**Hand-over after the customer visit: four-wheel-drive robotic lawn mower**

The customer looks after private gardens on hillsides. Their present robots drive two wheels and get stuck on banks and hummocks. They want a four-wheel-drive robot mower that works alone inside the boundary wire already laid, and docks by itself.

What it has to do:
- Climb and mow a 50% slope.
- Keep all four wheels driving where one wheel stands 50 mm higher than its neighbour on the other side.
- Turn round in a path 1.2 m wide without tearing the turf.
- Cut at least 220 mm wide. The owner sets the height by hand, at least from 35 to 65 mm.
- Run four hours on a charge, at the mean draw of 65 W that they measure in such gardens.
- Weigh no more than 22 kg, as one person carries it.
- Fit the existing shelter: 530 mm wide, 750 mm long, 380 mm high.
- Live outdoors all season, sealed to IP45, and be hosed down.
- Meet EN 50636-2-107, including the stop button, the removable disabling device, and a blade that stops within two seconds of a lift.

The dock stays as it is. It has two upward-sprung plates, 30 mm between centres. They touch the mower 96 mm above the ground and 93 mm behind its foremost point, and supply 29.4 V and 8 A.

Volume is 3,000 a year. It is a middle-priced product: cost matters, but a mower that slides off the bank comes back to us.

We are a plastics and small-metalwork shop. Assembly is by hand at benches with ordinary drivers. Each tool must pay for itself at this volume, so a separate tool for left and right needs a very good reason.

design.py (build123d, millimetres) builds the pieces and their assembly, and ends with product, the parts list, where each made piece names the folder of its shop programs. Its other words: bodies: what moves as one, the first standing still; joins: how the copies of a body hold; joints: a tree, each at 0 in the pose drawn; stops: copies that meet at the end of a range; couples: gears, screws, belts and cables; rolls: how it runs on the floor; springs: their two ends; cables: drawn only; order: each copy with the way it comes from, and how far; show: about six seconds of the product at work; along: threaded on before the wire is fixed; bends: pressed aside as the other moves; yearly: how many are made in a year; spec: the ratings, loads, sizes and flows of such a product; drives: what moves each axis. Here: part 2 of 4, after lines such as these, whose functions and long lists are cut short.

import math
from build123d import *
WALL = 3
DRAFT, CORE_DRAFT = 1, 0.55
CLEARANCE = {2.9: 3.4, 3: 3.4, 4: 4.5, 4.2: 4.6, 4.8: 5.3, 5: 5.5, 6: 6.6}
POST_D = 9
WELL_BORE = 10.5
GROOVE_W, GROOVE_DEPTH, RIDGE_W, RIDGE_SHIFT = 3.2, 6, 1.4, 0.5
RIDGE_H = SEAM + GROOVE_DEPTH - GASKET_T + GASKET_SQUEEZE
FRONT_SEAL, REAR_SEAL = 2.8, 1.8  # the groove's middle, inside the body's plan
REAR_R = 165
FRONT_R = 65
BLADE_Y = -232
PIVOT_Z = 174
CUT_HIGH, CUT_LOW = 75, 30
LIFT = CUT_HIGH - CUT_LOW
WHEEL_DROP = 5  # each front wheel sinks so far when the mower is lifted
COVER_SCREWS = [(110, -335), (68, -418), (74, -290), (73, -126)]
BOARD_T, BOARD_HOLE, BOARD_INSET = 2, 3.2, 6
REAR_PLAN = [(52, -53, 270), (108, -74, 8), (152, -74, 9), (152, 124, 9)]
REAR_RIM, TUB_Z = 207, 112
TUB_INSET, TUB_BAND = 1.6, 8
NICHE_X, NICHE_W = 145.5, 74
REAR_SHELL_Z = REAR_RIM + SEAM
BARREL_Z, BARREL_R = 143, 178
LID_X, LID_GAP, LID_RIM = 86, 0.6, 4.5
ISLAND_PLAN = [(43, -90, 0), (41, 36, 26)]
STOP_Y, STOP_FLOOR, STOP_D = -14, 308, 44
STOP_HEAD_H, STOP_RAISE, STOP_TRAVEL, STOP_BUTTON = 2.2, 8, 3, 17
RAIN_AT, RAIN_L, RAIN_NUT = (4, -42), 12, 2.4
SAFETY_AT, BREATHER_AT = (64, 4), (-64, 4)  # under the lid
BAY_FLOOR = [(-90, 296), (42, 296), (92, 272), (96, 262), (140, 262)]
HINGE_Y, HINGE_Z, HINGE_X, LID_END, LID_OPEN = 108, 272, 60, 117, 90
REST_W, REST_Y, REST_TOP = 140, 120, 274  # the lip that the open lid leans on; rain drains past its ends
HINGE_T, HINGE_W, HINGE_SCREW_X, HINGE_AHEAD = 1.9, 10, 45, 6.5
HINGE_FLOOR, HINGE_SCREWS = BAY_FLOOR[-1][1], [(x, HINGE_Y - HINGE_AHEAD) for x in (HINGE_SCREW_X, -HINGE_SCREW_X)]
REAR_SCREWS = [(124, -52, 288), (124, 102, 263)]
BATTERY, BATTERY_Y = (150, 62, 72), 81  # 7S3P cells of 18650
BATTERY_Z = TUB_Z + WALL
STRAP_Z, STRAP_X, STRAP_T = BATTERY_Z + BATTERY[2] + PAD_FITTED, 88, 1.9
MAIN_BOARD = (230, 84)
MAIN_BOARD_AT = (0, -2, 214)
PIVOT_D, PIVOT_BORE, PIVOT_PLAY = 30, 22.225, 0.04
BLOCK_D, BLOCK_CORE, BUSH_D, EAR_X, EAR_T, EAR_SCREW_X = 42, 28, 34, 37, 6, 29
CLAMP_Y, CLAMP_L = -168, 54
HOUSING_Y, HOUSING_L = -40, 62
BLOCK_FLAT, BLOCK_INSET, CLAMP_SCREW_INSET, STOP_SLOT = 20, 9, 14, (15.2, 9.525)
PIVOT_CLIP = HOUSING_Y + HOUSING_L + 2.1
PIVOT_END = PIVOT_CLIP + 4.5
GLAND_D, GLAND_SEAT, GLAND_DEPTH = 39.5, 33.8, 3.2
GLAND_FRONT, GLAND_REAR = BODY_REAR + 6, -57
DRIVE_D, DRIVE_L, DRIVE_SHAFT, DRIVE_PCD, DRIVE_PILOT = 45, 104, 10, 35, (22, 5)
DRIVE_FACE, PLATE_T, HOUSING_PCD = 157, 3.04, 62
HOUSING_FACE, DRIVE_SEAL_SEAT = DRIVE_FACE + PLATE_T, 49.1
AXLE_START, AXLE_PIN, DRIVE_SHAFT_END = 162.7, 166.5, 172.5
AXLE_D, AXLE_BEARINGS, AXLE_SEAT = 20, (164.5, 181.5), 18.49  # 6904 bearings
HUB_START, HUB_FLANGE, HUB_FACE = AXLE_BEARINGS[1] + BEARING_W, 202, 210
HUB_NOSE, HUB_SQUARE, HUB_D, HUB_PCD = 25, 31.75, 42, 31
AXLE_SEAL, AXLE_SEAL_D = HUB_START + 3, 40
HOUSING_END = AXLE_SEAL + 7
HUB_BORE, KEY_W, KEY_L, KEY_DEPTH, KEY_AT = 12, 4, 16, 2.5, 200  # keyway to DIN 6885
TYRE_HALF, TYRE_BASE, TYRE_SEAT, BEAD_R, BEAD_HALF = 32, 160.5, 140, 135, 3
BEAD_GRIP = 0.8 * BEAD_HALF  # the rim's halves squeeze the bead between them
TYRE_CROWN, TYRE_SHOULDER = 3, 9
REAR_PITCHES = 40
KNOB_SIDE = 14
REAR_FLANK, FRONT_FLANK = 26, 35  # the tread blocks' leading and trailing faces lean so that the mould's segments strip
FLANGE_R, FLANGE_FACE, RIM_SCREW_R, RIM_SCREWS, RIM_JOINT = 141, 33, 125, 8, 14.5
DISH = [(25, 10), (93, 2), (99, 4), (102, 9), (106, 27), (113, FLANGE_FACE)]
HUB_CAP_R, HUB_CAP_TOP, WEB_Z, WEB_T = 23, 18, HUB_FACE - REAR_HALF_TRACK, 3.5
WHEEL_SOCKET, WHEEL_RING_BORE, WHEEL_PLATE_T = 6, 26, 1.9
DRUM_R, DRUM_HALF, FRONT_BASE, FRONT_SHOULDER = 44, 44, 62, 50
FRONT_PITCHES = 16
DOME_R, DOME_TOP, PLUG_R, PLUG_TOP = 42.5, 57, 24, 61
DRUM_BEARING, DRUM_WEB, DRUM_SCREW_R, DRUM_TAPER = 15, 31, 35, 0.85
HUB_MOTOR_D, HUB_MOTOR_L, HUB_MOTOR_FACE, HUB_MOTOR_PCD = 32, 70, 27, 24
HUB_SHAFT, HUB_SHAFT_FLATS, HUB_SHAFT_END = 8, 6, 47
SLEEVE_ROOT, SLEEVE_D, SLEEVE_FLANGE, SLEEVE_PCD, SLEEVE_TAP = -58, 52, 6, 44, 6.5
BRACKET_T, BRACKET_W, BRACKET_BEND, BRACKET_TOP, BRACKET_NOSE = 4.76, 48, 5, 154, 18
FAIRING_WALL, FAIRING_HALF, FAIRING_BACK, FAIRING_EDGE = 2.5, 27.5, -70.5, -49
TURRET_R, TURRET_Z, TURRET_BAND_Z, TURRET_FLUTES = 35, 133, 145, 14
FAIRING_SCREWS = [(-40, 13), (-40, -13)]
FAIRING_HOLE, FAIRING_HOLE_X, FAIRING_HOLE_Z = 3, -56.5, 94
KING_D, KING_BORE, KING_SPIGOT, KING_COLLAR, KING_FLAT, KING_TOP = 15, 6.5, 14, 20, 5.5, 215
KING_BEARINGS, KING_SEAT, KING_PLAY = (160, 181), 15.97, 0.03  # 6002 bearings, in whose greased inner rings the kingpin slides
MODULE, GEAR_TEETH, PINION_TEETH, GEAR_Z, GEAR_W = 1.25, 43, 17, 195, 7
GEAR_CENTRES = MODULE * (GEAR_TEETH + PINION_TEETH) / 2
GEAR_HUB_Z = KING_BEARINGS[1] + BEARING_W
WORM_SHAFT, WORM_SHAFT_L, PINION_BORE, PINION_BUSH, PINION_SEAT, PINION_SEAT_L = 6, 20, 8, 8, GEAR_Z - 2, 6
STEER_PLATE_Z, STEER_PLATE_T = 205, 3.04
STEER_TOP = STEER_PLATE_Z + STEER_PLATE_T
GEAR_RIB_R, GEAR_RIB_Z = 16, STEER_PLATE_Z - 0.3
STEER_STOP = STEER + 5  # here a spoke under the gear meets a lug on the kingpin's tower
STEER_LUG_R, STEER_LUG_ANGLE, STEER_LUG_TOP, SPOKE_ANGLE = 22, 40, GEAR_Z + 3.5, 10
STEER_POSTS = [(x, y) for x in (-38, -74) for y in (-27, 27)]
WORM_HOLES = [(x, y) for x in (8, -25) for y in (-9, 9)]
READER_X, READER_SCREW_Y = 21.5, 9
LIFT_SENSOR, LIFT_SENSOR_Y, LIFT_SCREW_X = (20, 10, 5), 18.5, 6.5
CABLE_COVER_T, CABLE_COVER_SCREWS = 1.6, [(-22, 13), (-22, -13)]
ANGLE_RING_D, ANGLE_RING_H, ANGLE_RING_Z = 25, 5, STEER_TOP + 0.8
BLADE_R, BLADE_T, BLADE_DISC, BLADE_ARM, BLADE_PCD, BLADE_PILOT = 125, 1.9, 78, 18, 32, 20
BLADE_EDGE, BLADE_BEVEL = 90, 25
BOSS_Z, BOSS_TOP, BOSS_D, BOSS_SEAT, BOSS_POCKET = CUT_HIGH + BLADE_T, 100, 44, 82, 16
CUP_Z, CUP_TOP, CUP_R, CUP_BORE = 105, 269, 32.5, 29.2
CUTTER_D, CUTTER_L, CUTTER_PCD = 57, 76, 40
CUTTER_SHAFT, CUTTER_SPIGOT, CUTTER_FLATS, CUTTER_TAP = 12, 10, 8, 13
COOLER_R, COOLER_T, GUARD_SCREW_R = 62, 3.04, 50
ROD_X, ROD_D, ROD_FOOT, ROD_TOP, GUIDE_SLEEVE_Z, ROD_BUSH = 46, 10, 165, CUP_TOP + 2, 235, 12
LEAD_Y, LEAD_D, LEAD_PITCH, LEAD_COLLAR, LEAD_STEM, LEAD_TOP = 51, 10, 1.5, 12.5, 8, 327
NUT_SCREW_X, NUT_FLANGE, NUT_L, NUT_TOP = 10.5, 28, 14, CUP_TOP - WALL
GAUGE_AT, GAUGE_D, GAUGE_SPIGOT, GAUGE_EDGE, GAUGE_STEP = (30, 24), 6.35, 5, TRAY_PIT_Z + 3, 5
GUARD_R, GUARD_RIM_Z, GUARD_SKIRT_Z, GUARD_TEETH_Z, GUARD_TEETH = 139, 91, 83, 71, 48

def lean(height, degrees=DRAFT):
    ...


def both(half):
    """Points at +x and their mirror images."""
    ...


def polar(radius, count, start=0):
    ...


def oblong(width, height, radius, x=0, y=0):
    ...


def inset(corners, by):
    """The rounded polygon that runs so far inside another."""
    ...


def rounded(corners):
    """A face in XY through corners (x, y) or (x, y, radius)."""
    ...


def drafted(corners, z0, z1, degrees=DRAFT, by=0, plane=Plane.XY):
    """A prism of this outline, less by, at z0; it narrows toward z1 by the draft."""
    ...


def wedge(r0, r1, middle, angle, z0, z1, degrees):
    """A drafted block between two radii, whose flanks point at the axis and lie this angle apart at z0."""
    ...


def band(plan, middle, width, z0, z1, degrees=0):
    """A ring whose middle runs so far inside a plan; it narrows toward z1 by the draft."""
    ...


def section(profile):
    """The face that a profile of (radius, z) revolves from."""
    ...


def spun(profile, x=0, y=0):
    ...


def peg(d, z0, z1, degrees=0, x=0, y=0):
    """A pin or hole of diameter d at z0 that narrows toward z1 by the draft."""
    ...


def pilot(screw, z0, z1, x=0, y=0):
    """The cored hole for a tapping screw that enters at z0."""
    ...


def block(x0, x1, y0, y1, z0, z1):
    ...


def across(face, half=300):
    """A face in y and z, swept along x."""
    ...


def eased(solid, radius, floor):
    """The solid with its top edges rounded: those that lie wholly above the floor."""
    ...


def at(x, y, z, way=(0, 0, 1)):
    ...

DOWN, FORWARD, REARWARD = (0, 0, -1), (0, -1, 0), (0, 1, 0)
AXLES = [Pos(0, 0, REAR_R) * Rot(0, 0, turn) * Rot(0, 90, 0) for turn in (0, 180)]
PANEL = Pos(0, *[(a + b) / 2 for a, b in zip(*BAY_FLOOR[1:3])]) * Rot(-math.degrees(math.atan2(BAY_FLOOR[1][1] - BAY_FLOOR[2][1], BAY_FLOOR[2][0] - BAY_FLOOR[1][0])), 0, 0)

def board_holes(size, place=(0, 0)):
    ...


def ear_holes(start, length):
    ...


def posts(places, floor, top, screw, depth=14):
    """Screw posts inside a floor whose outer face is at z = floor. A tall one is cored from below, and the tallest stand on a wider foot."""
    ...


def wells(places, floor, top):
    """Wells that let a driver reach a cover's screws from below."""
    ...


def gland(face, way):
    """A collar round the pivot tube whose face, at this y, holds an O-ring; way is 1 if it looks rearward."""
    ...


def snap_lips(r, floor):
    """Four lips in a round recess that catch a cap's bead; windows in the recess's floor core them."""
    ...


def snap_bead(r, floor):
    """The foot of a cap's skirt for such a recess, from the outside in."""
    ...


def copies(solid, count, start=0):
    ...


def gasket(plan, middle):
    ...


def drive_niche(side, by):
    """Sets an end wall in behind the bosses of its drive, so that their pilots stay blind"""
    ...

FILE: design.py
def tub_form(by=0):
    """The tub under its rim as a solid, or what lies so far inside its skin."""
    plan = [(x, y, max(r, 10)) for x, y, r in inset(both(REAR_PLAN), TUB_INSET)]
    return eased_below(drafted(plan, REAR_RIM + bool(by), TUB_Z + min(by, WALL), DRAFT, by - lean(bool(by))), 8 - by).cut(drive_niche(1, by), drive_niche(-1, by))


def eased_below(solid, radius):
    return solid.fillet(radius, solid.faces().sort_by(Axis.Z)[0].edges())


DRIVE_BOSS, HOUSING_PILOT = DRIVE_FACE - NICHE_X + 2, 12.8


def drive_holes(axle):
    """The motor's way through the wall, and the pilots round it."""
    return [axle * peg(DRIVE_D + 1.6, DRIVE_FACE, NICHE_X - 6, 0.6), *[axle * pilot(4.8, DRIVE_FACE, DRIVE_FACE - HOUSING_PILOT, *p) for p in polar(HOUSING_PCD / 2, 4, 45)]]


def make_rear_tub():
    flare = REAR_RIM - TUB_BAND
    with BuildPart() as tub:
        add(tub_form())
        add([drafted(both(REAR_PLAN), REAR_RIM, flare, DRAFT, -1), drafted(both(REAR_PLAN), flare, flare - 3.5, 42, lean(TUB_BAND) - 1)])  # the rim, with the gasket's groove
        for axle in AXLES:  # collars that carry the drive units
            add(axle * peg(DRIVE_D + 9, DRIVE_FACE, DRIVE_FACE - DRIVE_BOSS, -DRAFT))
            add([axle * peg(11, DRIVE_FACE, DRIVE_FACE - DRIVE_BOSS, -DRAFT, *p) for p in polar(HOUSING_PCD / 2, 4, 45)])
        add([tub_form(WALL), band(REAR_PLAN, REAR_SEAL, GROOVE_W, REAR_RIM, REAR_RIM - GROOVE_DEPTH, 0.6)], mode=Mode.SUBTRACT)
        for axle in AXLES:
            add([*drive_holes(axle), axle * peg(DRIVE_SEAL_SEAT, DRIVE_FACE, DRIVE_FACE - GLAND_DEPTH, DRAFT)], mode=Mode.SUBTRACT)
        gland(GLAND_REAR, -1)
        # the battery's cradle, and ribs that lead the drive's torque from the walls to the pivot's posts
        cradle = oblong(*BATTERY[:2], 4, 0, BATTERY_Y)
        add(drafted(cradle, TUB_Z + 1, BATTERY_Z + 14, DRAFT, -2.8) - drafted(cradle, TUB_Z, BATTERY_Z + 15, -DRAFT, -0.3))
        ears = ear_holes(HOUSING_Y, HOUSING_L)
        front, beam = REAR_PLAN[0][1], MAIN_BOARD_AT[1] + MAIN_BOARD[1] / 2 - BOARD_INSET
        add([drafted(oblong(2.6, beam - front, 0, x, (beam + front) / 2), TUB_Z + 1, PIVOT_Z - 8, 0.5) & tub_form(1) for x in (EAR_SCREW_X, -EAR_SCREW_X)])
        add(drafted(oblong(2 * DRIVE_FACE, 2.6, 0, 0, beam), TUB_Z + 1, TUB_Z + 30, 0.6) & tub_form(1))
        add([drafted(oblong(2 * EAR_SCREW_X, 2.6, 0, 0, y), TUB_Z + 1, PIVOT_Z - 25, 0.5) for _, y in ears[:2]])
        posts(ears, TUB_Z, PIVOT_Z - EAR_T / 2, 4.8, 19)
        posts(both([(STRAP_X, BATTERY_Y)]), TUB_Z, STRAP_Z, 4.2)
        posts(board_holes(MAIN_BOARD, MAIN_BOARD_AT), TUB_Z, MAIN_BOARD_AT[2], 2.9, 11)
        for x, y, z in REAR_SCREWS:
            wells(both([(x, y)]), TUB_Z, z)
    return tub.part


def make_rear_gasket():
    return gasket(REAR_PLAN, REAR_SEAL)


def barrel(by=0):
    return Pos(0, 0, BARREL_Z) * Rot(0, 90, 0) * peg(2 * (BARREL_R - by), -200, 200)


def lid_plan(by, z0, z1, degrees):
    """The lid's bay seen from above, less by: between its seams, behind the front rim, round the stop button's island."""
    front = drafted(both([*REAR_PLAN[:2], (200, REAR_PLAN[2][1], 0), (200, 160, 0)]), z0, z1, degrees, LID_RIM + lean(100) + by)
    return (drafted(oblong(2 * LID_X, 300, 0), z0, z1, degrees, by) & front) - drafted(both(ISLAND_PLAN), z0, z1, -degrees, -by)


def rear_shell_form(by=0):
    """The shell as a solid, or what lies so far inside its skin."""
    floor = REAR_SHELL_Z - bool(by)
    bay_floor = across(rounded(inset([(y, z, 0) for y, z in [*BAY_FLOOR, (140, 340), (-90, 340)]], -by)))
    with BuildPart() as form:
        add(eased(drafted(both(REAR_PLAN), floor, 330, DRAFT, by) & barrel(by).fuse(block(-200, 200, -150, 150, 200, 230)), 4 - by, floor))
        add(lid_plan(-by - 0.2, 330, 250, 0.6) & bay_floor, mode=Mode.SUBTRACT)
        add(drafted(both(ISLAND_PLAN), STOP_FLOOR - by, 330, -15, 12.5 - by), mode=Mode.SUBTRACT)
    return form.part


def lid_rest():
    """The back wall, carried up behind the hinge and bevelled to the open lid."""
    lip = drafted(both(REAR_PLAN), REAR_SHELL_Z, REST_TOP) & drafted(oblong(REST_W, 10, 0, 0, REST_Y + 5), HINGE_FLOOR, REST_TOP)
    return lip - barrel().rotate(Axis((0, HINGE_Y, HINGE_Z), (-1, 0, 0)), LID_OPEN)


def make_rear_shell():
    with BuildPart() as shell:
        add(rear_shell_form())
        add(rear_shell_form(WALL), mode=Mode.SUBTRACT)
        add(band(REAR_PLAN, REAR_SEAL - RIDGE_SHIFT, RIDGE_W, REAR_SHELL_Z, REAR_SHELL_Z - RIDGE_H, 2))
        add([peg(POST_D - 1, z, 330, -CORE_DRAFT, x, y) & barrel(1.5) for x, y, z in both(REAR_SCREWS)])
        add([pilot(4.2, z, 330, x, y) & barrel(2.4) for x, y, z in both(REAR_SCREWS)], mode=Mode.SUBTRACT)
        add([peg(3.2, STOP_FLOOR - 4, STOP_FLOOR + 1, 0, *p) for p in both([RAIN_AT])], mode=Mode.SUBTRACT)
        add([peg(d, BAY_FLOOR[0][1] - 4, BAY_FLOOR[0][1] + 1, 0, *p) for d, p in ((16.3, SAFETY_AT), (3, BREATHER_AT))], mode=Mode.SUBTRACT)
        add(peg(22.3, STOP_FLOOR - 4, STOP_FLOOR + 1, 0, 0, STOP_Y), mode=Mode.SUBTRACT)
        add([peg(POST_D - 0.6, HINGE_FLOOR - 14, HINGE_FLOOR - 1, -DRAFT, *p) for p in HINGE_SCREWS])
        add([pilot(4.2, HINGE_FLOOR, HINGE_FLOOR - 12, *p) for p in HINGE_SCREWS], mode=Mode.SUBTRACT)
        add(lid_rest())
        add(drafted(oblong(16, 4, 1.5, 0, PANEL.position.Y), 270, 295, 0), mode=Mode.SUBTRACT)  # for the keypad's flat tail, 14 wide
    return shell.part


LUG_X = HINGE_X + 0.5
LUG_T, HINGE_PIN, HINGE_PIN_L, HINGE_MOUTH = 5, 4, 168, 3.3


def hinge_jaws():
    """The gap between the jaws that snap over the hinge pin: a lead-in, the pin's seat, and a slit that lets them spread"""
    half = [(HINGE_MOUTH / 2 + 1.2, -5), (HINGE_MOUTH / 2, -2), (HINGE_MOUTH / 2, 0), (1, 0), (1, 7)]
    gap = across(Pos(HINGE_Y, HINGE_Z) * rounded(both(half)), 120)
    return gap.fuse(at(0, HINGE_Y, HINGE_Z, (1, 0, 0)) * peg(HINGE_PIN - 0.04, -120, 120))


def make_lid():
    with BuildPart() as lid:
        add(lid_plan(LID_GAP + 0.1, 330, 260, 0) & barrel())
        add([barrel(WALL), block(-100, 100, LID_END, 200, 200, 330)], mode=Mode.SUBTRACT)
        for side in (1, -1):  # hinge lugs, and feet that rest on the bay's floor
            add(drafted(oblong(LUG_T - 0.9, 8.4, 0.5, side * (LUG_X + LUG_T / 2), HINGE_Y), HINGE_Z - 4, 300, -0.6) & barrel(1))
            add(drafted(oblong(1.8, 12, 0, side * 66, -42), BAY_FLOOR[0][1], 320, -0.6) & barrel(1))
        add(hinge_jaws(), mode=Mode.SUBTRACT)
    return lid.part


def make_lid_pin():
    """It turns in the bracket's ears, and the bay's walls keep it in"""
    with BuildPart() as pin:
        Cylinder(HINGE_PIN / 2, HINGE_PIN_L)
    return pin.part


HINGE_BEND, EAR_HOLE = 2, 4.25
HINGE_EAR = HINGE_Z - HINGE_FLOOR
EAR_OUTLINE = [(HINGE_W / 2, HINGE_BEND + HINGE_T + 0.6, 0), (HINGE_AHEAD + 5, HINGE_EAR - 3, 3), (HINGE_AHEAD + 5, HINGE_EAR + 5, 4.5), (HINGE_AHEAD - 5, HINGE_EAR + 5, 4), (-HINGE_W / 2, HINGE_EAR - 3, 3)]


def make_lid_bracket():
    with BuildPart() as bracket:
        inner, top = HINGE_X - HINGE_T, HINGE_EAR + 6
        extrude(Plane.XZ * rounded(both([(inner, HINGE_T, HINGE_BEND), (inner, top), (HINGE_X, top), (HINGE_X, 0, HINGE_BEND + HINGE_T)])), 2 * HINGE_W, both=True)
        add(across(rounded([(-HINGE_W / 2, 0), (HINGE_W / 2, 0), *EAR_OUTLINE])), mode=Mode.INTERSECT)
        add(at(0, HINGE_AHEAD, HINGE_EAR, (1, 0, 0)) * peg(EAR_HOLE, -80, 80), mode=Mode.SUBTRACT)
        add([peg(CLEARANCE[4.2], -1, 3, 0, x) for x in (HINGE_SCREW_X, -HINGE_SCREW_X)], mode=Mode.SUBTRACT)
    return bracket.part


STOP_TOP, STOP_SKIRT = STOP_HEAD_H + STOP_RAISE, 5.5


def make_stop_button():
    r, b = STOP_D / 2, STOP_BUTTON / 2 + 0.1
    with BuildPart() as button:
        revolve(section([(0, STOP_TOP + 5), (r - 0.3, STOP_TOP + 4, 3), (r, STOP_SKIRT), (r - 2.2, STOP_SKIRT), (r - 2.4, STOP_TOP + 1.8), (b + 2, STOP_TOP + 2.2), (b + 1.8, 6), (b + 0.4, 6), (b + 0.03, 6.4), (b - 0.01, STOP_TOP), (b - 1.2, STOP_TOP), (b - 1.3, STOP_TOP + 2.3), (0, STOP_TOP + 2.5)]), Axis.Z)
    return button.part


def plate(corners, thickness, holes):
    """A flat piece with holes (x, y, diameter)."""
    with BuildPart() as flat:
        extrude(rounded(corners), thickness, dir=(0, 0, 1))
        add([peg(d, 0, thickness, 0, x, y) for x, y, d in holes], mode=Mode.SUBTRACT)
    return flat.part


STRAP = oblong(2 * STRAP_X + 16, 26, 6), STRAP_T, both([(STRAP_X, 0, CLEARANCE[4.2])])


def make_battery_strap():
    return plate(*STRAP)


# ---------------------------------------------------------------- swing pivot

def pivot_block(length, bore):
    """A length of one aluminium profile, a tube with two flats and two ears. z runs along the tube, y is up."""
    with BuildPart() as profile:
        with BuildSketch():
            Circle(BLOCK_D / 2)
            Rectangle(BLOCK_D, 2 * BLOCK_FLAT, mode=Mode.INTERSECT)
            Rectangle(2 * EAR_X, EAR_T)
        extrude(amount=length)
        revolve(section([(0, 0), (bore / 2 + 0.5, 0), (bore / 2, 0.5), (bore / 2, length - 0.5), (bore / 2 + 0.5, length), (0, length)]), Axis.Z, mode=Mode.SUBTRACT)
        add([at(x, 0, z, REARWARD) * peg(CLEARANCE[4.8], -EAR_T, EAR_T) for x, z in ear_holes(0, length)], mode=Mode.SUBTRACT)
    return profile.part


CLAMP_SCREWS, CLAMP_HOLE = (CLAMP_SCREW_INSET, CLAMP_L - CLAMP_SCREW_INSET), 5.1
STOP_SCREW_Y = HOUSING_Y + HOUSING_L / 2


def make_pivot_clamp():
    with BuildPart() as clamp:
        add(pivot_block(CLAMP_L, PIVOT_D))
        add([at(0, 0, z, REARWARD) * peg(CLAMP_HOLE, 0, BLOCK_D) for z in CLAMP_SCREWS], mode=Mode.SUBTRACT)
    return clamp.part


def make_pivot_housing():
    with BuildPart() as housing:
        add(pivot_block(HOUSING_L, BUSH_D))
        with BuildSketch(Plane.XZ):  # the window that limits the swing
            with Locations((0, HOUSING_L / 2)):
                SlotOverall(*STOP_SLOT)
        extrude(amount=-BLOCK_D, mode=Mode.SUBTRACT)
    return housing.part


PIVOT_L = PIVOT_END - CLAMP_Y
PIVOT_R = (PIVOT_D - PIVOT_PLAY) / 2
PIVOT_GROOVE = (28.6, PIVOT_CLIP - CLAMP_Y, 1.6)
PIVOT_TAPS = (*CLAMP_SCREWS, STOP_SCREW_Y - CLAMP_Y)


def groove(d, start, width, outside=60):
    return section([(d / 2, start), (outside / 2, start), (outside / 2, start + width), (d / 2, start + width)])


def make_pivot_tube():
    r = PIVOT_BORE / 2
    with BuildPart() as tube:
        revolve(section([(r, 0), (PIVOT_R - 1, 0), (PIVOT_R, 1), (PIVOT_R, PIVOT_L - 1), (PIVOT_R - 1, PIVOT_L), (r, PIVOT_L)]), Axis.Z)
        revolve(groove(*PIVOT_GROOVE), Axis.Z, mode=Mode.SUBTRACT)
        add([at(0, 0, z, REARWARD) * peg(5, 0, PIVOT_D) for z in PIVOT_TAPS], mode=Mode.SUBTRACT)
    return tube.part


SPACER_L = GLAND_REAR - GLAND_FRONT - 0.3


def make_pivot_spacer():
    """Keeps the two bodies apart and their O-rings in."""
    r, mid = PIVOT_D / 2 + 0.2, SPACER_L / 2
    with BuildPart() as spacer:
        revolve(section([(r + 0.25, 0), (r + 3, 0), (r + 3.3, mid), (r + 3, SPACER_L), (r + 0.25, SPACER_L), (r, mid)]), Axis.Z)
    return spacer.part


# ---------------------------------------------------------------- rear drive

MOTOR_PLATE_HOLES = [(0, 0, DRIVE_PILOT[0] + 0.3), *[(*p, CLEARANCE[4.8]) for p in polar(HOUSING_PCD / 2, 4, 45)]]
PLATE_SINK = 9
MOTOR_PLATE = oblong(58, 58, 8), PLATE_T, MOTOR_PLATE_HOLES


def make_motor_plate():
    with BuildPart() as flat:
        add(plate(*MOTOR_PLATE))
        with Locations(*[(*p, PLATE_T) for p in polar(DRIVE_PCD / 2, 4)]):
            CounterSinkHole(CLEARANCE[4] / 2, PLATE_SINK / 2, counter_sink_angle=90)
    return flat.part


HOUSING_WEB = AXLE_START - 0.4
HOUSING_BORE = [(DRIVE_PILOT[0] / 2, HOUSING_FACE), (DRIVE_PILOT[0] / 2, HOUSING_WEB), (16, HOUSING_WEB), (16, AXLE_BEARINGS[0]), (AXLE_SEAT, AXLE_BEARINGS[0]), (AXLE_SEAT, AXLE_SEAL - 0.5), (AXLE_SEAT + 0.5, AXLE_SEAL),
                (AXLE_SEAL_D / 2, AXLE_SEAL), (AXLE_SEAL_D / 2, HOUSING_END - 0.6), (AXLE_SEAL_D / 2 + 0.6, HOUSING_END)]
HOUSING_GROOVE, FOOT_STOCK = (39, HUB_START, 1.6), 1


def axle_housing_blank(stock=0.5):
    """As cast: stock on the foot and in the bores."""
    foot, flange, top, shoulder = HOUSING_FACE - FOOT_STOCK, HOUSING_FACE + 4, HOUSING_END, AXLE_BEARINGS[0] + stock
    with BuildPart() as casting:
        add(drafted(MOTOR_PLATE[0], foot, flange, 3))
        revolve(section([(0, foot + 1), (24.6, foot + 1), (24.6, flange), (23.5, flange, 0.9), (22.8, top), (0, top)]), Axis.Z)
        bore = [(10.9 - stock, foot), (11.1 - stock, HOUSING_WEB + stock), (15.9 - stock, HOUSING_WEB + stock, 0.6), (16.1 - stock, shoulder), (AXLE_SEAT - 0.3 - stock, shoulder, 0.6),
                (AXLE_SEAT + 0.3 - stock, AXLE_SEAL + stock), (19.8 - stock, AXLE_SEAL + stock), (20.2 - stock, top)]
        revolve(section([(0, foot), *bore, (0, top)]), Axis.Z, mode=Mode.SUBTRACT)
        add([peg(CLEARANCE[4.8], foot, flange, -2, *p) for p in polar(HOUSING_PCD / 2, 4, 45)], mode=Mode.SUBTRACT)
    return casting.part


def make_axle_housing():
    """One bore takes the gearmotor's pilot, both bearings and the seal."""
    with BuildPart() as housing:
        add(axle_housing_blank())
        split(bisect_by=Plane.XY.offset(HOUSING_FACE))
        revolve(section([(0, HOUSING_FACE), *HOUSING_BORE, (0, HOUSING_END)]), Axis.Z, mode=Mode.SUBTRACT)
        add(peg(HOUSING_GROOVE[0], HOUSING_GROOVE[1], HOUSING_GROOVE[1] + HOUSING_GROOVE[2]), mode=Mode.SUBTRACT)
    return housing.part


AXLE_END, AXLE_FLANGE = HUB_FACE - 0.5, 23.4
AXLE = [(AXLE_FLANGE / 2 - 0.5, AXLE_START), (AXLE_FLANGE / 2, AXLE_START + 0.5), (AXLE_FLANGE / 2, AXLE_BEARINGS[0]), (AXLE_D / 2, AXLE_BEARINGS[0]), (AXLE_D / 2, HUB_START - 0.9), (AXLE_D / 2 - 0.6, HUB_START - 0.3),
        (5.99, HUB_START - 0.3), (5.99, AXLE_END - 0.5), (5.49, AXLE_END)]
AXLE_SOCKET, AXLE_SLOT, AXLE_TAP = (DRIVE_SHAFT + 0.3, 11), (4.15, 6.5), 16


def drilled(d, start, depth, angle=140):
    """A blind hole with the drill's point; a negative depth goes down."""
    return spun([(0, start), (d / 2, start), (d / 2, start + depth), (0, start + depth + math.copysign(d / 2 / math.tan(math.radians(angle / 2)), depth))])


def tapped(d, pitch, start, depth):
    """A blind thread, drilled three pitches deeper."""
    return [peg(d, start, start + depth), drilled(round(d - pitch + 0.01, 1), start, depth + math.copysign(3 * pitch, depth))]

def make_rear_axle():
    """The motor's shaft floats in the socket, and its pin drives the slot: the gearbox takes torque and nothing else."""
    (socket_d, socket_l), (slot_w, slot_l) = AXLE_SOCKET, AXLE_SLOT
    with BuildPart() as axle:
        revolve(section([(0, AXLE_START), *AXLE, (0, AXLE_END)]), Axis.Z)
        add([drilled(socket_d, AXLE_START, socket_l), *tapped(5, 0.8, AXLE_END, -AXLE_TAP)], mode=Mode.SUBTRACT)
        add(block(-slot_w / 2, slot_w / 2, -AXLE_D, AXLE_D, AXLE_START, AXLE_START + slot_l), mode=Mode.SUBTRACT)
        with BuildSketch(Plane.YZ.offset(HUB_BORE / 2 - KEY_DEPTH)):
            with Locations((0, KEY_AT)):
                SlotOverall(KEY_L, KEY_W, rotation=90)
        extrude(amount=5, mode=Mode.SUBTRACT)
    return axle.part


HUB = [(HUB_NOSE / 2 - 0.7, HUB_START), (HUB_NOSE / 2, HUB_START + 1.5), (HUB_NOSE / 2, HUB_FLANGE), (HUB_D / 2, HUB_FLANGE), (HUB_D / 2, HUB_FACE - 0.5), (HUB_D / 2 - 0.5, HUB_FACE)]
KEYWAY_TO = 7.8


def make_rear_hub():
    """Its square flange centres and drives the wheel."""
    with BuildPart() as hub:
        revolve(section([(HUB_BORE / 2, HUB_START), *HUB, (HUB_BORE / 2, HUB_FACE)]), Axis.Z)
        add(drafted(oblong(HUB_SQUARE, HUB_SQUARE, 0), HUB_START, HUB_FACE, 0), mode=Mode.INTERSECT)
        add(block(0, KEYWAY_TO, -KEY_W / 2, KEY_W / 2, HUB_START, HUB_FACE), mode=Mode.SUBTRACT)
        add([peg(5, HUB_FLANGE, HUB_FACE, 0, *p) for p in polar(HUB_PCD / 2, 4, 45)], mode=Mode.SUBTRACT)
    return hub.part


# ---------------------------------------------------------------- wheels

def rim_seat(side):
    """The section of the tyre's seat on one side of the wheel. It slips into the tyre, and its end grips the bead."""
    return section([(r, side * z) for r, z in [(TYRE_SEAT - 3.3, FLANGE_FACE - 1), (TYRE_SEAT - 2.9, BEAD_GRIP), (TYRE_SEAT - 0.65, BEAD_GRIP), (TYRE_SEAT - 0.25, FLANGE_FACE - 1)]])


DISH_BACK = [(113 + 1, FLANGE_FACE - WALL), (109, 25.5), (105, 8), (101, 1.5), (93.5, -1.4), (25.4, 6.6)]


def make_wheel_disc():
    web = WEB_Z + WEB_T
    with BuildPart() as disc:
        revolve(section([(9.5, WEB_Z), (9.5, web), (HUB_CAP_R, web), (HUB_CAP_R + 0.08, DISH[0][1] + 2), (DISH[0][0], DISH[0][1] + 2), (DISH[0][0] + 0.5, DISH[0][1]), (*DISH[1], 15), (*DISH[2], 5), (*DISH[3], 10), *DISH[4:], (FLANGE_R - 0.1, FLANGE_FACE, 1), (FLANGE_R, FLANGE_FACE - WALL), *DISH_BACK, (24.9, WEB_Z)]), Axis.Z)
        revolve(rim_seat(1), Axis.Z)
        square, mouth = oblong(HUB_SQUARE + 0.15, HUB_SQUARE + 0.15, 3), WEB_Z - WHEEL_SOCKET  # the socket for the hub's flange
        add(drafted(square, WEB_Z, mouth, DRAFT, -WALL))
        add([drafted(square, WEB_Z, mouth, -0.6), drafted(square, mouth, mouth + 1, 40, -0.8)], mode=Mode.SUBTRACT)
        add(copies(drafted(oblong(76, 1.8, 0, 58), -4, 12, -DRAFT) & spun([(19, -5), (100, -5), (100, 3), (93, 0.5), (25, 8), (22, 6), (19, 6)]), RIM_SCREWS, 180 / RIM_SCREWS))
        snap_lips(HUB_CAP_R, web)
        screws = polar(RIM_SCREW_R, RIM_SCREWS)
        add([peg(POST_D - 0.4, RIM_JOINT, FLANGE_FACE - 1, -0.6, *p) for p in screws])
        add([pilot(4.2, RIM_JOINT, FLANGE_FACE - 4, *p) for p in screws] + [peg(10, FLANGE_FACE, FLANGE_FACE - 1.5, 15, *p) for p in screws], mode=Mode.SUBTRACT)
        add([peg(CLEARANCE[5], 0, 10, 0, *p) for p in polar(HUB_PCD / 2, 4, 45)], mode=Mode.SUBTRACT)
    return disc.part


WHEEL_PLATE = oblong(33, 33, 7.5), WHEEL_PLATE_T, [(0, 0, 17), *[(*p, CLEARANCE[5]) for p in polar(HUB_PCD / 2, 4, 45)]]


def make_wheel_plate():
    """Spreads the wheel screws' force over the plastic web"""
    return plate(*WHEEL_PLATE)


def make_wheel_ring():
    """The inner half of the rim."""
    with BuildPart() as ring:
        revolve(section([(WHEEL_RING_BORE, -11.5), (100, -14.5, 8), (107.6, WALL - FLANGE_FACE), (FLANGE_R, WALL - FLANGE_FACE), (FLANGE_R - 0.1, -FLANGE_FACE, 1), (106, -FLANGE_FACE, 2), (98.4, -17, 5.5), (WHEEL_RING_BORE, -14)]), Axis.Z)
        revolve(rim_seat(-1), Axis.Z)
        wells(polar(RIM_SCREW_R, RIM_SCREWS), -FLANGE_FACE, RIM_JOINT)
    return ring.part


def make_hub_cap():
    web = WEB_Z + WEB_T
    with BuildPart() as cap:
        revolve(section([(0, HUB_CAP_TOP), (HUB_CAP_R - 0.8, HUB_CAP_TOP - 0.6, 3), *snap_bead(HUB_CAP_R, web), (HUB_CAP_R - 2.5, HUB_CAP_TOP - 2.6, 1), (0, HUB_CAP_TOP - 2)]), Axis.Z)
    return cap.part


def knob(along, wide, high, dimple=0, flank=REAR_FLANK, side=KNOB_SIDE):
    """A tread block that stands on z = 0 and reaches into the tyre; wide lies along the axle."""
    top = along - 0.8
    solid = Solid.make_loft([Pos(0, 0, z) * rounded(oblong(wide + 2 * lean(high - z, side), top + 2 * lean(high - z, flank), 0)).outer_wire() for z in (high, -3)], ruled=True)
    return solid - drafted(oblong(wide - dimple, top - dimple + 0.6, 0), high, high - 0.9, 40) if dimple else solid


def on_tread(radius, z, tilt):
    return Pos(radius, 0, z) * Rot(0, 90 - tilt, 0)


def make_rear_tyre():
    half = [(BEAD_R, BEAD_HALF), (TYRE_SEAT - 0.4, BEAD_HALF), (TYRE_SEAT, FLANGE_FACE - WALL + 0.2), (FLANGE_R + 0.4, FLANGE_FACE - WALL + 0.2), (FLANGE_R + 2, TYRE_HALF), (TYRE_BASE - TYRE_CROWN, TYRE_HALF, TYRE_SHOULDER)]
    high, step = REAR_R - TYRE_BASE, 180 / REAR_PITCHES
    with BuildPart() as tyre:
        revolve(section([*half, (TYRE_BASE + 0.4, 0, 90), *[(p[0], -p[1], *p[2:]) for p in reversed(half)]]), Axis.Z)
        blocks = copies(on_tread(TYRE_BASE, 0, 0) * knob(8.5, 8.5, high - 0.1, 4), REAR_PITCHES)
        for side in (1, -1):
            blocks += copies(on_tread(TYRE_BASE - 1, side * 14, side * 6) * knob(7, 7.5, high, 4), REAR_PITCHES, step)
            shoulder = (on_tread(TYRE_BASE - 2.5, side * 24.5, side * 14) * knob(7.5, 7, high)).fuse(on_tread(TYRE_BASE - 7.3, side * 30.2, side * 60) * knob(9, 7, 1.8))
            blocks += copies(shoulder, REAR_PITCHES)
        add(blocks)
    return tyre.part


def make_front_tyre():
    high, step, edge = FRONT_R - FRONT_BASE, 180 / FRONT_PITCHES, DRUM_HALF + 2
    crown = ((edge - 2) ** 2 + (FRONT_BASE - FRONT_SHOULDER) ** 2) / (2 * (FRONT_BASE - FRONT_SHOULDER))

    def tread(z):
        return on_tread(FRONT_BASE - crown + math.sqrt(crown ** 2 - z ** 2), z, math.degrees(math.asin(z / crown)))
    with BuildPart() as tyre:
        with BuildSketch(Plane.XZ):
            with BuildLine():
                ThreePointArc((FRONT_SHOULDER, 2 - edge), (FRONT_BASE, 0), (FRONT_SHOULDER, edge - 2))
                Polyline((FRONT_SHOULDER, edge - 2), (FRONT_SHOULDER - 3, edge), (DRUM_R + 0.05, edge), (DRUM_R - DRUM_TAPER, -edge), (FRONT_SHOULDER - 3, -edge), (FRONT_SHOULDER, 2 - edge))
            make_face()
        revolve(axis=Axis.Z)
        blocks = []
        for side in (1, -1):
            blocks += copies(tread(side * 8) * knob(9.5, 12, high + 0.15, 5, FRONT_FLANK), FRONT_PITCHES)
            blocks += copies(tread(side * 25) * knob(8, 11.2, high, 4.5, FRONT_FLANK, 18), FRONT_PITCHES, step)
            blocks += copies(tread(side * 38.5) * knob(8.5, 5.8, high + 0.5, 0, FRONT_FLANK, 27), FRONT_PITCHES)
        add(blocks)
    return tyre.part


DRUM_BOSS, DRUM_SEAT = DRUM_BEARING + 7, 25.955


def front_drum_blank(stock=0.3):
    """A rim and a hub on one web, as moulded: stock in the bearings' seats"""
    r, seat, end = DRUM_R - DRUM_TAPER, DRUM_BEARING, DRUM_BOSS
    web, face = DRUM_WEB, DRUM_WEB + WALL
    outer = [(24.8, seat), (DRUM_SEAT - stock - 0.1, seat), (DRUM_SEAT - stock, end - 0.3), (26.5, end + 0.5), (26.7, face), (DRUM_R - 2.7, face), (DRUM_R - 2.5, DRUM_HALF), (DRUM_R, DRUM_HALF)]
    inner = [(r, -DRUM_HALF), (r - 1.6, -DRUM_HALF), (r - 2.35, web), (29.2, web), (28.7, -end), (26.5, -end), (DRUM_SEAT - stock, 0.8 - end), (DRUM_SEAT - stock - 0.1, -seat), (24.8, -seat)]
    with BuildPart() as drum:
        revolve(section([(24.6, 0), *outer, *inner]), Axis.Z)
        add([peg(CLEARANCE[2.9], web, face, 0, *p) for p in polar(DRUM_SCREW_R, 4, 45)], mode=Mode.SUBTRACT)
    return drum.part


def make_front_drum():
    with BuildPart() as drum:
        add(front_drum_blank())
        add([peg(2 * DRUM_SEAT, side * DRUM_BEARING, side * DRUM_HALF) for side in (1, -1)], mode=Mode.SUBTRACT)
    return drum.part


DOME_HUB_Z, DOME_WEB = 33, HUB_SHAFT_END + 0.5


def flatted(d, flats, z0, z1, degrees=0, single=False):
    """A pin or hole with two flats, so far apart, or with only the one at +x."""
    return peg(d, z0, z1, degrees) & drafted(oblong(flats + single * d, 2 * d, 0, -single * d / 2), z0, z1, degrees)


def make_drive_dome():
    """The side cap, which takes the drive from the motor's shaft to the drum. It floats on the shaft's flats: the bearings hold the wheel."""
    with BuildPart() as dome:
        revolve(section([(0, DOME_HUB_Z), (6.8, DOME_HUB_Z), (7, DOME_WEB - WALL), (PLUG_R + 2.3, DOME_WEB - WALL), (PLUG_R + 2.5, DOME_TOP - 3.6), (DOME_R - 2.8, DRUM_HALF + 4), (DOME_R - 2.6, DRUM_HALF), (DOME_R, DRUM_HALF), (DOME_R - 0.2, DRUM_HALF + 6, 4), (PLUG_R + 0.4, DOME_TOP), (PLUG_R + 0.1, DOME_TOP - 0.6), (PLUG_R, DOME_WEB), (0, DOME_WEB)]), Axis.Z)
        snap_lips(PLUG_R, DOME_WEB)
        screws = polar(DRUM_SCREW_R, 4, 45)
        add([peg(6, DRUM_WEB + WALL, DRUM_HALF + 7.5, -CORE_DRAFT, *p) for p in screws])
        add([pilot(2.9, DRUM_WEB + WALL, DRUM_HALF + 6, *p) for p in screws], mode=Mode.SUBTRACT)
        add(flatted(HUB_SHAFT + 0.3, HUB_SHAFT_FLATS + 0.3, DOME_HUB_Z, DOME_WEB, CORE_DRAFT), mode=Mode.SUBTRACT)
    return dome.part


def make_dome_plug():
    r = PLUG_R - 0.8
    with BuildPart() as plug:
        revolve(section([(0, PLUG_TOP), (8, PLUG_TOP, 60), (r - 0.5, DOME_TOP + 0.8), (r, DOME_TOP - 0.6), *snap_bead(PLUG_R, DOME_WEB), (r - 1.8, DOME_TOP - 0.8), (8, PLUG_TOP - 2, 60), (0, PLUG_TOP - 2)]), Axis.Z)
    return plug.part


# ---------------------------------------------------------------- front wheel carriers and steering

SLEEVE_END, SLEEVE_TAPS = HUB_MOTOR_FACE + 3, polar(SLEEVE_PCD / 2, 4, 45)
SLEEVE_SEAT = [(21.5, -DRUM_BOSS), (19.99, -DRUM_BOSS), (19.99, SLEEVE_END - 1), (19, SLEEVE_END)]
SLEEVE_GROOVE = (39, DRUM_BOSS + 0.05, 1.6)


def motor_sleeve_blank(stock=0.4):
    """As cast: stock on the bearings' seat."""
    r, bore = SLEEVE_D / 2, HUB_MOTOR_D / 2 + 0.2
    with BuildPart() as casting:
        revolve(section([(bore + 1.3, SLEEVE_ROOT), (r - 0.2, SLEEVE_ROOT), (r, SLEEVE_ROOT + SLEEVE_FLANGE), (22, SLEEVE_ROOT + SLEEVE_FLANGE, 0.8), (21.5, stock - DRUM_BOSS), (20.6 + stock, stock - DRUM_BOSS), (20 + stock, SLEEVE_END), (8.2, SLEEVE_END), (8.05, HUB_MOTOR_FACE), (bore, HUB_MOTOR_FACE, 0.6)]), Axis.Z)
        add(drafted(oblong(4, 20, 0, r + 1.5), SLEEVE_ROOT + SLEEVE_FLANGE, SLEEVE_ROOT, -1.5), mode=Mode.SUBTRACT)  # a flat for the gate
        add([peg(7.6, SLEEVE_ROOT + SLEEVE_FLANGE - 1, SLEEVE_ROOT + 10.5, 2, *p) for p in SLEEVE_TAPS])
        add([peg(CLEARANCE[3], HUB_MOTOR_FACE, SLEEVE_END, -2, *p) for p in polar(HUB_MOTOR_PCD / 2, 4, 45)], mode=Mode.SUBTRACT)
    return casting.part


def make_motor_sleeve():
    with BuildPart() as tube:
        add(motor_sleeve_blank())
        revolve(section([(23, -DRUM_BOSS), *SLEEVE_SEAT[1:], (23, SLEEVE_END)]), Axis.Z, mode=Mode.SUBTRACT)
        revolve(groove(*SLEEVE_GROOVE), Axis.Z, mode=Mode.SUBTRACT)
        add([Pos(*p) * hole for p in SLEEVE_TAPS for hole in tapped(4, 0.7, SLEEVE_ROOT, SLEEVE_TAP)], mode=Mode.SUBTRACT)
    return tube.part


BRACKET_FOOT = FRONT_R - BRACKET_W / 2
CABLE_SLOTS = [(FRONT_R + 4, 20), (131, 16)]
CABLE_SLOT_W, BRACKET_CORNERS, KING_HOLE = 8, (18, 12), KING_SPIGOT + 0.15


def make_steering_bracket():
    """Bent plate from the kingpin to the motor sleeve"""
    back, under_side = SLEEVE_ROOT - BRACKET_T, BRACKET_TOP - BRACKET_T
    with BuildPart() as bracket:
        extrude(Plane.XZ * rounded([(BRACKET_NOSE, BRACKET_TOP), (back, BRACKET_TOP, BRACKET_BEND + BRACKET_T), (back, BRACKET_FOOT), (SLEEVE_ROOT, BRACKET_FOOT), (SLEEVE_ROOT, under_side, BRACKET_BEND), (BRACKET_NOSE, under_side)]), BRACKET_W / 2, both=True)
        fillet(bracket.edges().filter_by(Axis.Z).group_by(Axis.X)[-1], BRACKET_CORNERS[0])
        fillet(bracket.edges().filter_by(Axis.X).group_by(Axis.Z)[0], BRACKET_CORNERS[1])
        add([peg(KING_HOLE, under_side, BRACKET_TOP), *[peg(3, under_side, BRACKET_TOP, 0, *p) for p in FAIRING_SCREWS + CABLE_COVER_SCREWS]], mode=Mode.SUBTRACT)
        with BuildSketch(Plane.YZ.offset(back)):
            with Locations(*[(y, FRONT_R + z) for y, z in SLEEVE_TAPS]):
                Circle(CLEARANCE[4] / 2)
            for z, length in CABLE_SLOTS:
                with Locations((0, z)):
                    SlotOverall(length, CABLE_SLOT_W, rotation=90)
        extrude(amount=BRACKET_T, mode=Mode.SUBTRACT)
    return bracket.part


FAIRING_TOP = BRACKET_TOP + FAIRING_WALL
FAIRING_FOOT = FRONT_R - FAIRING_HALF


def fairing_form(by=0):
    """Turret, bridge and leg as one solid, or what lies so far inside their skin."""
    top, foot = FAIRING_TOP - by, FAIRING_FOOT - bool(by)
    with BuildPart() as form:
        add(drafted(oblong(-FAIRING_BACK, 2 * FAIRING_HALF, 4, FAIRING_BACK / 2), top, foot, -0.6, by))
        revolve(section([(0, top), (TURRET_R - by, top), (TURRET_R + 0.3 - by, TURRET_BAND_Z + 1.5 - by / 2), (TURRET_R + 2 - by, TURRET_BAND_Z - by / 2), (TURRET_R + 2.4 - by, TURRET_Z - bool(by)), (0, TURRET_Z - bool(by))]), Axis.Z)
    return form.part


def fairing_relief():
    """The room of the wheel under the bridge, and the corners of the leg's round foot."""
    wheel = Solid.extrude(Plane.XZ.offset(50) * rounded([(FAIRING_EDGE - 2, 20), (50, 20), (50, TURRET_Z), (FAIRING_EDGE, TURRET_Z, 8)]), (0, 100, 0))
    foot = across(rounded(both([(FAIRING_HALF + 0.5, FAIRING_FOOT, 20), (FAIRING_HALF + 2, FRONT_R + 12), (50, FRONT_R + 12), (50, 20)])), 90)
    return [wheel, foot]


def fairing_holes():
    """One in each cheek of the leg, as the same piece serves left and right."""
    return [at(FAIRING_HOLE_X, 0, FAIRING_HOLE_Z, way) * peg(FAIRING_HOLE, FAIRING_HALF - FAIRING_WALL, 60) for way in (FORWARD, REARWARD)]


def make_steering_fairing():
    with BuildPart() as fairing:
        add(fairing_form())
        add(fairing_form(FAIRING_WALL), mode=Mode.SUBTRACT)
        add([*fairing_relief(), *fairing_holes()], mode=Mode.SUBTRACT)
        flute = drafted(oblong(4, 11, 0, TURRET_R + 3.2), TURRET_BAND_Z + 3, TURRET_Z + 2.5, 2)
        add([Rot(0, 0, 360 * k / TURRET_FLUTES) * flute for k in range(-4, 5)], mode=Mode.SUBTRACT)
        add(peg(KING_COLLAR + 4, BRACKET_TOP, FAIRING_TOP), mode=Mode.SUBTRACT)
        with Locations(*[(*p, FAIRING_TOP) for p in FAIRING_SCREWS]):
            CounterSinkHole(CLEARANCE[3] / 2, 3.4, FAIRING_WALL, 90)
    return fairing.part


KING_FOOT, KING_R = BRACKET_TOP - BRACKET_T, (KING_D - KING_PLAY) / 2
KINGPIN = [(KING_SPIGOT / 2 - 0.5, KING_FOOT), (KING_SPIGOT / 2, KING_FOOT + 0.5), (KING_SPIGOT / 2, BRACKET_TOP), (KING_COLLAR / 2, BRACKET_TOP), (KING_COLLAR / 2, KING_BEARINGS[0]), (KING_R, KING_BEARINGS[0]), (KING_R, KING_TOP - 0.5), (KING_R - 0.5, KING_TOP)]
KING_GROOVE = (14.3, GEAR_Z + GEAR_W + WHEEL_DROP - 0.05, 1.1)
KING_FLAT_Z, KING_MOUTH = GEAR_HUB_Z + 0.5, KING_BORE + 2


def make_kingpin():
    """On the lawn its collar carries the mower; in the air it hangs by its circlip on the gear"""
    with BuildPart() as pin:
        revolve(section([(KING_BORE / 2, KING_FOOT + 1), (KING_MOUTH / 2, KING_FOOT), *KINGPIN, (KING_BORE / 2, KING_TOP)]), Axis.Z)
        revolve(groove(*KING_GROOVE), Axis.Z, mode=Mode.SUBTRACT)
        add(block(KING_FLAT, KING_D, -KING_D, KING_D, KING_FLAT_Z, KING_TOP), mode=Mode.SUBTRACT)
    return pin.part


def make_cable_cover():
    """Closes the turret from below, and holds the wheel's lead between two ribs, out of the tread's reach"""
    top, reach = TURRET_Z + CABLE_COVER_T, -SLEEVE_ROOT - 2
    with BuildPart() as cover:
        add([peg(2 * TURRET_R - 1.2, TURRET_Z, top, 2), drafted(oblong(reach, 2 * (FAIRING_HALF - FAIRING_WALL) - 0.8, 2, -reach / 2), TURRET_Z, top, 2)])
        add([drafted(oblong(reach - 16, 1.3, 0, -reach / 2 - 7, y), top - 0.5, top + 6, DRAFT) for y in (2.8, -2.8)])
        add([peg(9.6, KING_FOOT, top - 0.5, -DRAFT, *p) for p in CABLE_COVER_SCREWS])
        add([peg(6.6, KING_FOOT - 2, TURRET_Z, -DRAFT, *p) + peg(CLEARANCE[3], KING_FOOT - 2, KING_FOOT, 0, *p) for p in CABLE_COVER_SCREWS], mode=Mode.SUBTRACT)
    return cover.part


def gear_face(teeth, backlash=0.2):
    """Involute teeth of 20 degrees; a tooth stands on +x."""
    pitch = MODULE * teeth / 2
    base, tip, root = pitch * math.cos(math.radians(20)), pitch + MODULE, pitch - 1.25 * MODULE

    def half_angle(r):
        roll = math.acos(min(base / r, 1))
        return (math.pi / 2 - backlash / 2 / MODULE) / teeth + math.tan(math.radians(20)) - math.radians(20) - math.tan(roll) + roll

    def spot(k, r, side):
        angle = 2 * math.pi * k / teeth + side * half_angle(r)
        return Vector(r * math.cos(angle), r * math.sin(angle))
    start, edges = max(base, root), []
    for k in range(teeth):
        for side in (-1, 1):
            edges.append(Edge.make_three_point_arc(*[spot(k, r, side) for r in (start, (start + tip) / 2, tip)]))
            edges += [Edge.make_line(spot(k, root, side), spot(k, start, side))] if start > root else []
        edges += [Edge.make_line(spot(k, tip, -1), spot(k, tip, 1)), Edge.make_line(spot(k, root, 1), spot(k + 1, root, -1))]
    return Face(Wire.combine(edges)[0])


def make_steering_gear():
    top, rim = GEAR_Z + GEAR_W, MODULE * (GEAR_TEETH / 2 - 1.25) - 2.4
    with BuildPart() as gear:
        extrude(Pos(0, 0, GEAR_Z) * gear_face(GEAR_TEETH), GEAR_W, dir=(0, 0, 1))
        revolve(section([(10.4, GEAR_Z), (rim, GEAR_Z), (rim - 0.2, top - WALL), (10.6, top - WALL)]), Axis.Z, mode=Mode.SUBTRACT)
        add(peg(KING_COLLAR, GEAR_HUB_Z, GEAR_Z, -2))
        spoke = 180 - STEER_STOP - (STEER_LUG_ANGLE + SPOKE_ANGLE) / 2
        add([wedge(KING_COLLAR / 2 - 1, rim + 1, side * spoke, SPOKE_ANGLE, GEAR_Z, top - 1, -CORE_DRAFT) for side in (1, -1)])  # two spokes end the steering's travel
        revolve(section([(GEAR_RIB_R - 1, top), (GEAR_RIB_R + 1, top), (GEAR_RIB_R + 0.9, GEAR_RIB_Z), (GEAR_RIB_R - 0.9, GEAR_RIB_Z)]), Axis.Z)  # under the plate, this rib keeps the gear down when the kingpin rises
        add([flatted(KING_D + 0.45, 2 * KING_FLAT + 0.45, GEAR_HUB_Z, top, CORE_DRAFT, True), peg(KING_D + 0.6, GEAR_HUB_Z, KING_FLAT_Z + 0.2)], mode=Mode.SUBTRACT)
    return gear.part


PINION_Z, PINION_W = STEER_TOP - GEAR_Z - GEAR_W - 0.5, GEAR_W + 1


def make_steering_pinion():
    """In the frame of its motor's shaft. A tolerance ring in its bore slips when a kerb twists the wheel"""
    top, r = PINION_Z + PINION_W, PINION_BORE / 2
    with BuildPart() as pinion:
        extrude(Pos(0, 0, PINION_Z) * gear_face(PINION_TEETH), PINION_W, dir=(0, 0, 1))
        revolve(section([(0, PINION_Z), (r, PINION_Z), (r, top - 0.4), (r + 0.4, top), (0, top)]), Axis.Z, mode=Mode.SUBTRACT)
    return pinion.part


STEER_PLATE_HOLES = [(0, 0, ANGLE_RING_D + 1.6), (-GEAR_CENTRES, 0, 10.2), *[(*p, CLEARANCE[4.2]) for p in STEER_POSTS], *[(x - GEAR_CENTRES, y, CLEARANCE[3]) for x, y in WORM_HOLES]]
STEER_PLATE = [(-81, -34, 6), (-31, -34, 6), (-31, -20, 5), (29.5, -20, 8), (29.5, 20, 8), (14, 34, 8), (-81, 34, 6)], STEER_PLATE_T, STEER_PLATE_HOLES
READER_TAPS, LIFT_TAPS = [(READER_X, READER_SCREW_Y), (READER_X, -READER_SCREW_Y)], both([(LIFT_SCREW_X, LIFT_SENSOR_Y + 1)])


def make_steering_plate():
    return plate(*STEER_PLATE[:2], STEER_PLATE_HOLES + [(*p, 3) for p in READER_TAPS + LIFT_TAPS])


# ---------------------------------------------------------------- cutter and height

CUP_SCREWS, COOLER_SCREWS, GUARD_SCREWS = polar(CUTTER_PCD / 2, 3, 90), polar(CUTTER_PCD / 2, 3, 30), polar(GUARD_SCREW_R, 4, 45)
CUP_FLOOR = CUP_Z + WALL
CUTTER_SHAFT_L = CUP_FLOOR - BOSS_SEAT - 0.5
CUP_FLANGE = [(ROD_X + 10, -10, 8), (ROD_X + 10, 10, 8), (18, LEAD_Y + 12, 10), (-18, LEAD_Y + 12, 10), (-ROD_X - 10, 10, 8), (-ROD_X - 10, -10, 8), (-22, -38, 26), (22, -38, 26)]


GAUGE_BOSS = 11


def motor_cup_blank(stock=0.2):
    """As cast: stock in the bushes' seats, and no hole for the gauge."""
    mid = (CUP_TOP + GUIDE_SLEEVE_Z) / 2
    with BuildPart() as cup:
        add(peg(2 * CUP_R, CUP_Z, CUP_TOP, -0.5))
        add(drafted(CUP_FLANGE, CUP_TOP, CUP_TOP - WALL, 0.8))
        add(Pos(*GAUGE_AT) * Rot(0, 0, math.degrees(math.atan2(*GAUGE_AT[::-1]))) * drafted(oblong(16, GAUGE_SPIGOT + 5, 4, -3), CUP_TOP - 1, CUP_TOP - GAUGE_BOSS, 1.5))  # the gauge's lug
        for x in (ROD_X, -ROD_X):
            add([peg(ROD_BUSH + 6, CUP_TOP, GUIDE_SLEEVE_Z, 0.9, x), drafted(oblong(12, 3.6, 0, x * 0.78), CUP_TOP, GUIDE_SLEEVE_Z + 3, 0.9)])
            add(spun([(0, GUIDE_SLEEVE_Z), (ROD_BUSH / 2 - stock, GUIDE_SLEEVE_Z), (ROD_BUSH / 2 - stock - 0.28, mid), (ROD_BUSH / 2 - stock, CUP_TOP), (0, CUP_TOP)], x), mode=Mode.SUBTRACT)
        add([Rot(0, 0, side * 25) * drafted(oblong(2.8, 22, 0, 0, 42), CUP_TOP - 1, CUP_TOP - 16, 1.3) for side in (1, -1)])
        add(spun([(0, CUP_Z), (12.6, CUP_Z), (12.7, CUP_FLOOR), (CUP_BORE, CUP_FLOOR, 0.8), (CUP_BORE + lean(CUP_TOP - CUP_FLOOR, 0.8), CUP_TOP), (0, CUP_TOP)]), mode=Mode.SUBTRACT)
        add([peg(CLEARANCE[4], CUP_Z, CUP_FLOOR, -2, *p) for p in CUP_SCREWS + COOLER_SCREWS], mode=Mode.SUBTRACT)
        add([peg(d, CUP_TOP - WALL, CUP_TOP, -2, x, LEAD_Y) for x, d in [(0, LEAD_COLLAR + 1), *both([(NUT_SCREW_X, CLEARANCE[3])])]], mode=Mode.SUBTRACT)
    return cup.part


def make_motor_cup():
    """Die-cast, so that it leads the motor's heat to the air under the deck."""
    with BuildPart() as cup:
        add(motor_cup_blank())
        add([peg(ROD_BUSH, GUIDE_SLEEVE_Z, CUP_TOP, 0, x) for x in (ROD_X, -ROD_X)], mode=Mode.SUBTRACT)
        add(peg(GAUGE_SPIGOT, CUP_TOP - GAUGE_BOSS, CUP_TOP, 0, *GAUGE_AT), mode=Mode.SUBTRACT)
    return cup.part


COOLER = [(*p, 12) for p in polar(COOLER_R, 8, 22.5)], COOLER_T, [(*p, d) for d, places in ((CUTTER_SHAFT + 4, [(0, 0)]), (9, CUP_SCREWS), (CLEARANCE[4], COOLER_SCREWS), (CLEARANCE[4.2], GUARD_SCREWS)) for p in places]


def make_cooling_plate():
    """Lies against the cup's floor in the blade's draught, and carries the guard."""
    return plate(*COOLER)


GAUGE_TOP, GAUGE_FOOT = GAUGE_EDGE + LIFT + 1, CUP_TOP - 9
GAUGE_PIN = [(GAUGE_SPIGOT / 2 - 0.4, GAUGE_FOOT), (GAUGE_SPIGOT / 2 + 0.015, GAUGE_FOOT + 0.8), (GAUGE_SPIGOT / 2 + 0.015, CUP_TOP), (GAUGE_D / 2, CUP_TOP), (GAUGE_D / 2, GAUGE_TOP - 0.5), (GAUGE_D / 2 - 0.5, GAUGE_TOP)]
GAUGE_TICKS = [(GAUGE_D - 0.6, GAUGE_EDGE - 0.25 + step, 0.5) for step in range(0, LIFT + 1, GAUGE_STEP)]


def make_height_gauge():
    """It rises with the cutter beside the knob; a ring marks every 5 mm from the lowest cut to the highest."""
    with BuildPart() as gauge:
        revolve(section([(0, GAUGE_FOOT), *GAUGE_PIN, (0, GAUGE_TOP)]), Axis.Z)
        revolve([groove(*tick) for tick in GAUGE_TICKS], Axis.Z, mode=Mode.SUBTRACT)
    return gauge.part


GUARD_TOP, GUARD_BOSS_Z = CUP_Z + WALL, CUP_Z + 12.5


def guard_form(by=0):
    foot = GUARD_TEETH_Z - bool(by)
    return spun([(0, GUARD_TOP - by), (COOLER_R, GUARD_TOP - by), (GUARD_R - 0.6 - by, GUARD_RIM_Z - by, 4 - by), (GUARD_R - by, foot), (0, foot)])


def guard_gaps():
    gap = Solid.extrude(Plane.YZ.offset(GUARD_R - 8) * rounded([(-6.6, 60), (6.6, 60), (5.6, GUARD_SKIRT_Z), (-5.6, GUARD_SKIRT_Z)]), (12, 0, 0))
    return copies(gap, GUARD_TEETH)


def make_blade_guard():
    with BuildPart() as guard:
        add(guard_form())
        add(guard_form(WALL), mode=Mode.SUBTRACT)
        add(guard_gaps(), mode=Mode.SUBTRACT)
        add([peg(POST_D - 0.6, GUARD_BOSS_Z, GUARD_TOP - 1, -DRAFT, *p) for p in GUARD_SCREWS])
        add([peg(2 * CUP_R + 1.5, CUP_Z, GUARD_TOP), *[pilot(4.2, CUP_Z, CUP_Z + 10.7, *p) for p in GUARD_SCREWS]], mode=Mode.SUBTRACT)
        add([peg(WELL_BORE, GUARD_SKIRT_Z, GUARD_TOP, -DRAFT, x, y - BLADE_Y) for x, y in both(COVER_SCREWS[2:])], mode=Mode.SUBTRACT)  # a driver's way to the cover screws
    return guard.part


BLADE_TIP = math.sqrt(BLADE_R ** 2 - BLADE_ARM ** 2)
BLADE_STAR = [(x * c - y * s, x * s + y * c, r) for c, s in ((1, 0), (0, 1), (-1, 0), (0, -1)) for x, y, r in [(BLADE_DISC, -BLADE_ARM, 12), (BLADE_TIP, -BLADE_ARM, 0), (BLADE_TIP, BLADE_ARM, 0), (BLADE_DISC, BLADE_ARM, 12)]]
BLADE = BLADE_STAR, BLADE_T, [(0, 0, BLADE_PILOT + 0.2), *[(*p, CLEARANCE[5]) for p in polar(BLADE_PCD / 2, 4)]]


def make_blade():
    rise = BLADE_T / math.tan(math.radians(BLADE_BEVEL))
    with BuildPart() as blade:
        add(plate(*BLADE))
        for side in (1, -1):  # both edges of each point are ground, as the blade reverses
            wedge = Plane.YZ.offset(BLADE_EDGE) * rounded([(side * BLADE_ARM, 0), (side * BLADE_ARM, BLADE_T), (side * (BLADE_ARM - rise), BLADE_T)])
            add(copies(Solid.extrude(wedge, (BLADE_R - BLADE_EDGE, 0, 0)), 4), mode=Mode.SUBTRACT)
    return blade.part


BOSS_FLANGE, BOSS_BORE = BOSS_Z + 8, (CUTTER_SPIGOT + 0.05, CUTTER_FLATS + 0.05)
BOSS = [(BLADE_PILOT / 2 - 0.4, CUT_HIGH), (BLADE_PILOT / 2, CUT_HIGH + 0.4), (BLADE_PILOT / 2, BOSS_Z), (BOSS_D / 2 - 0.5, BOSS_Z), (BOSS_D / 2, BOSS_Z + 0.5), (BOSS_D / 2, BOSS_FLANGE - 0.5), (BOSS_D / 2 - 0.5, BOSS_FLANGE), (10.5, BOSS_FLANGE), (10.5, BOSS_TOP - 0.5), (10, BOSS_TOP)]
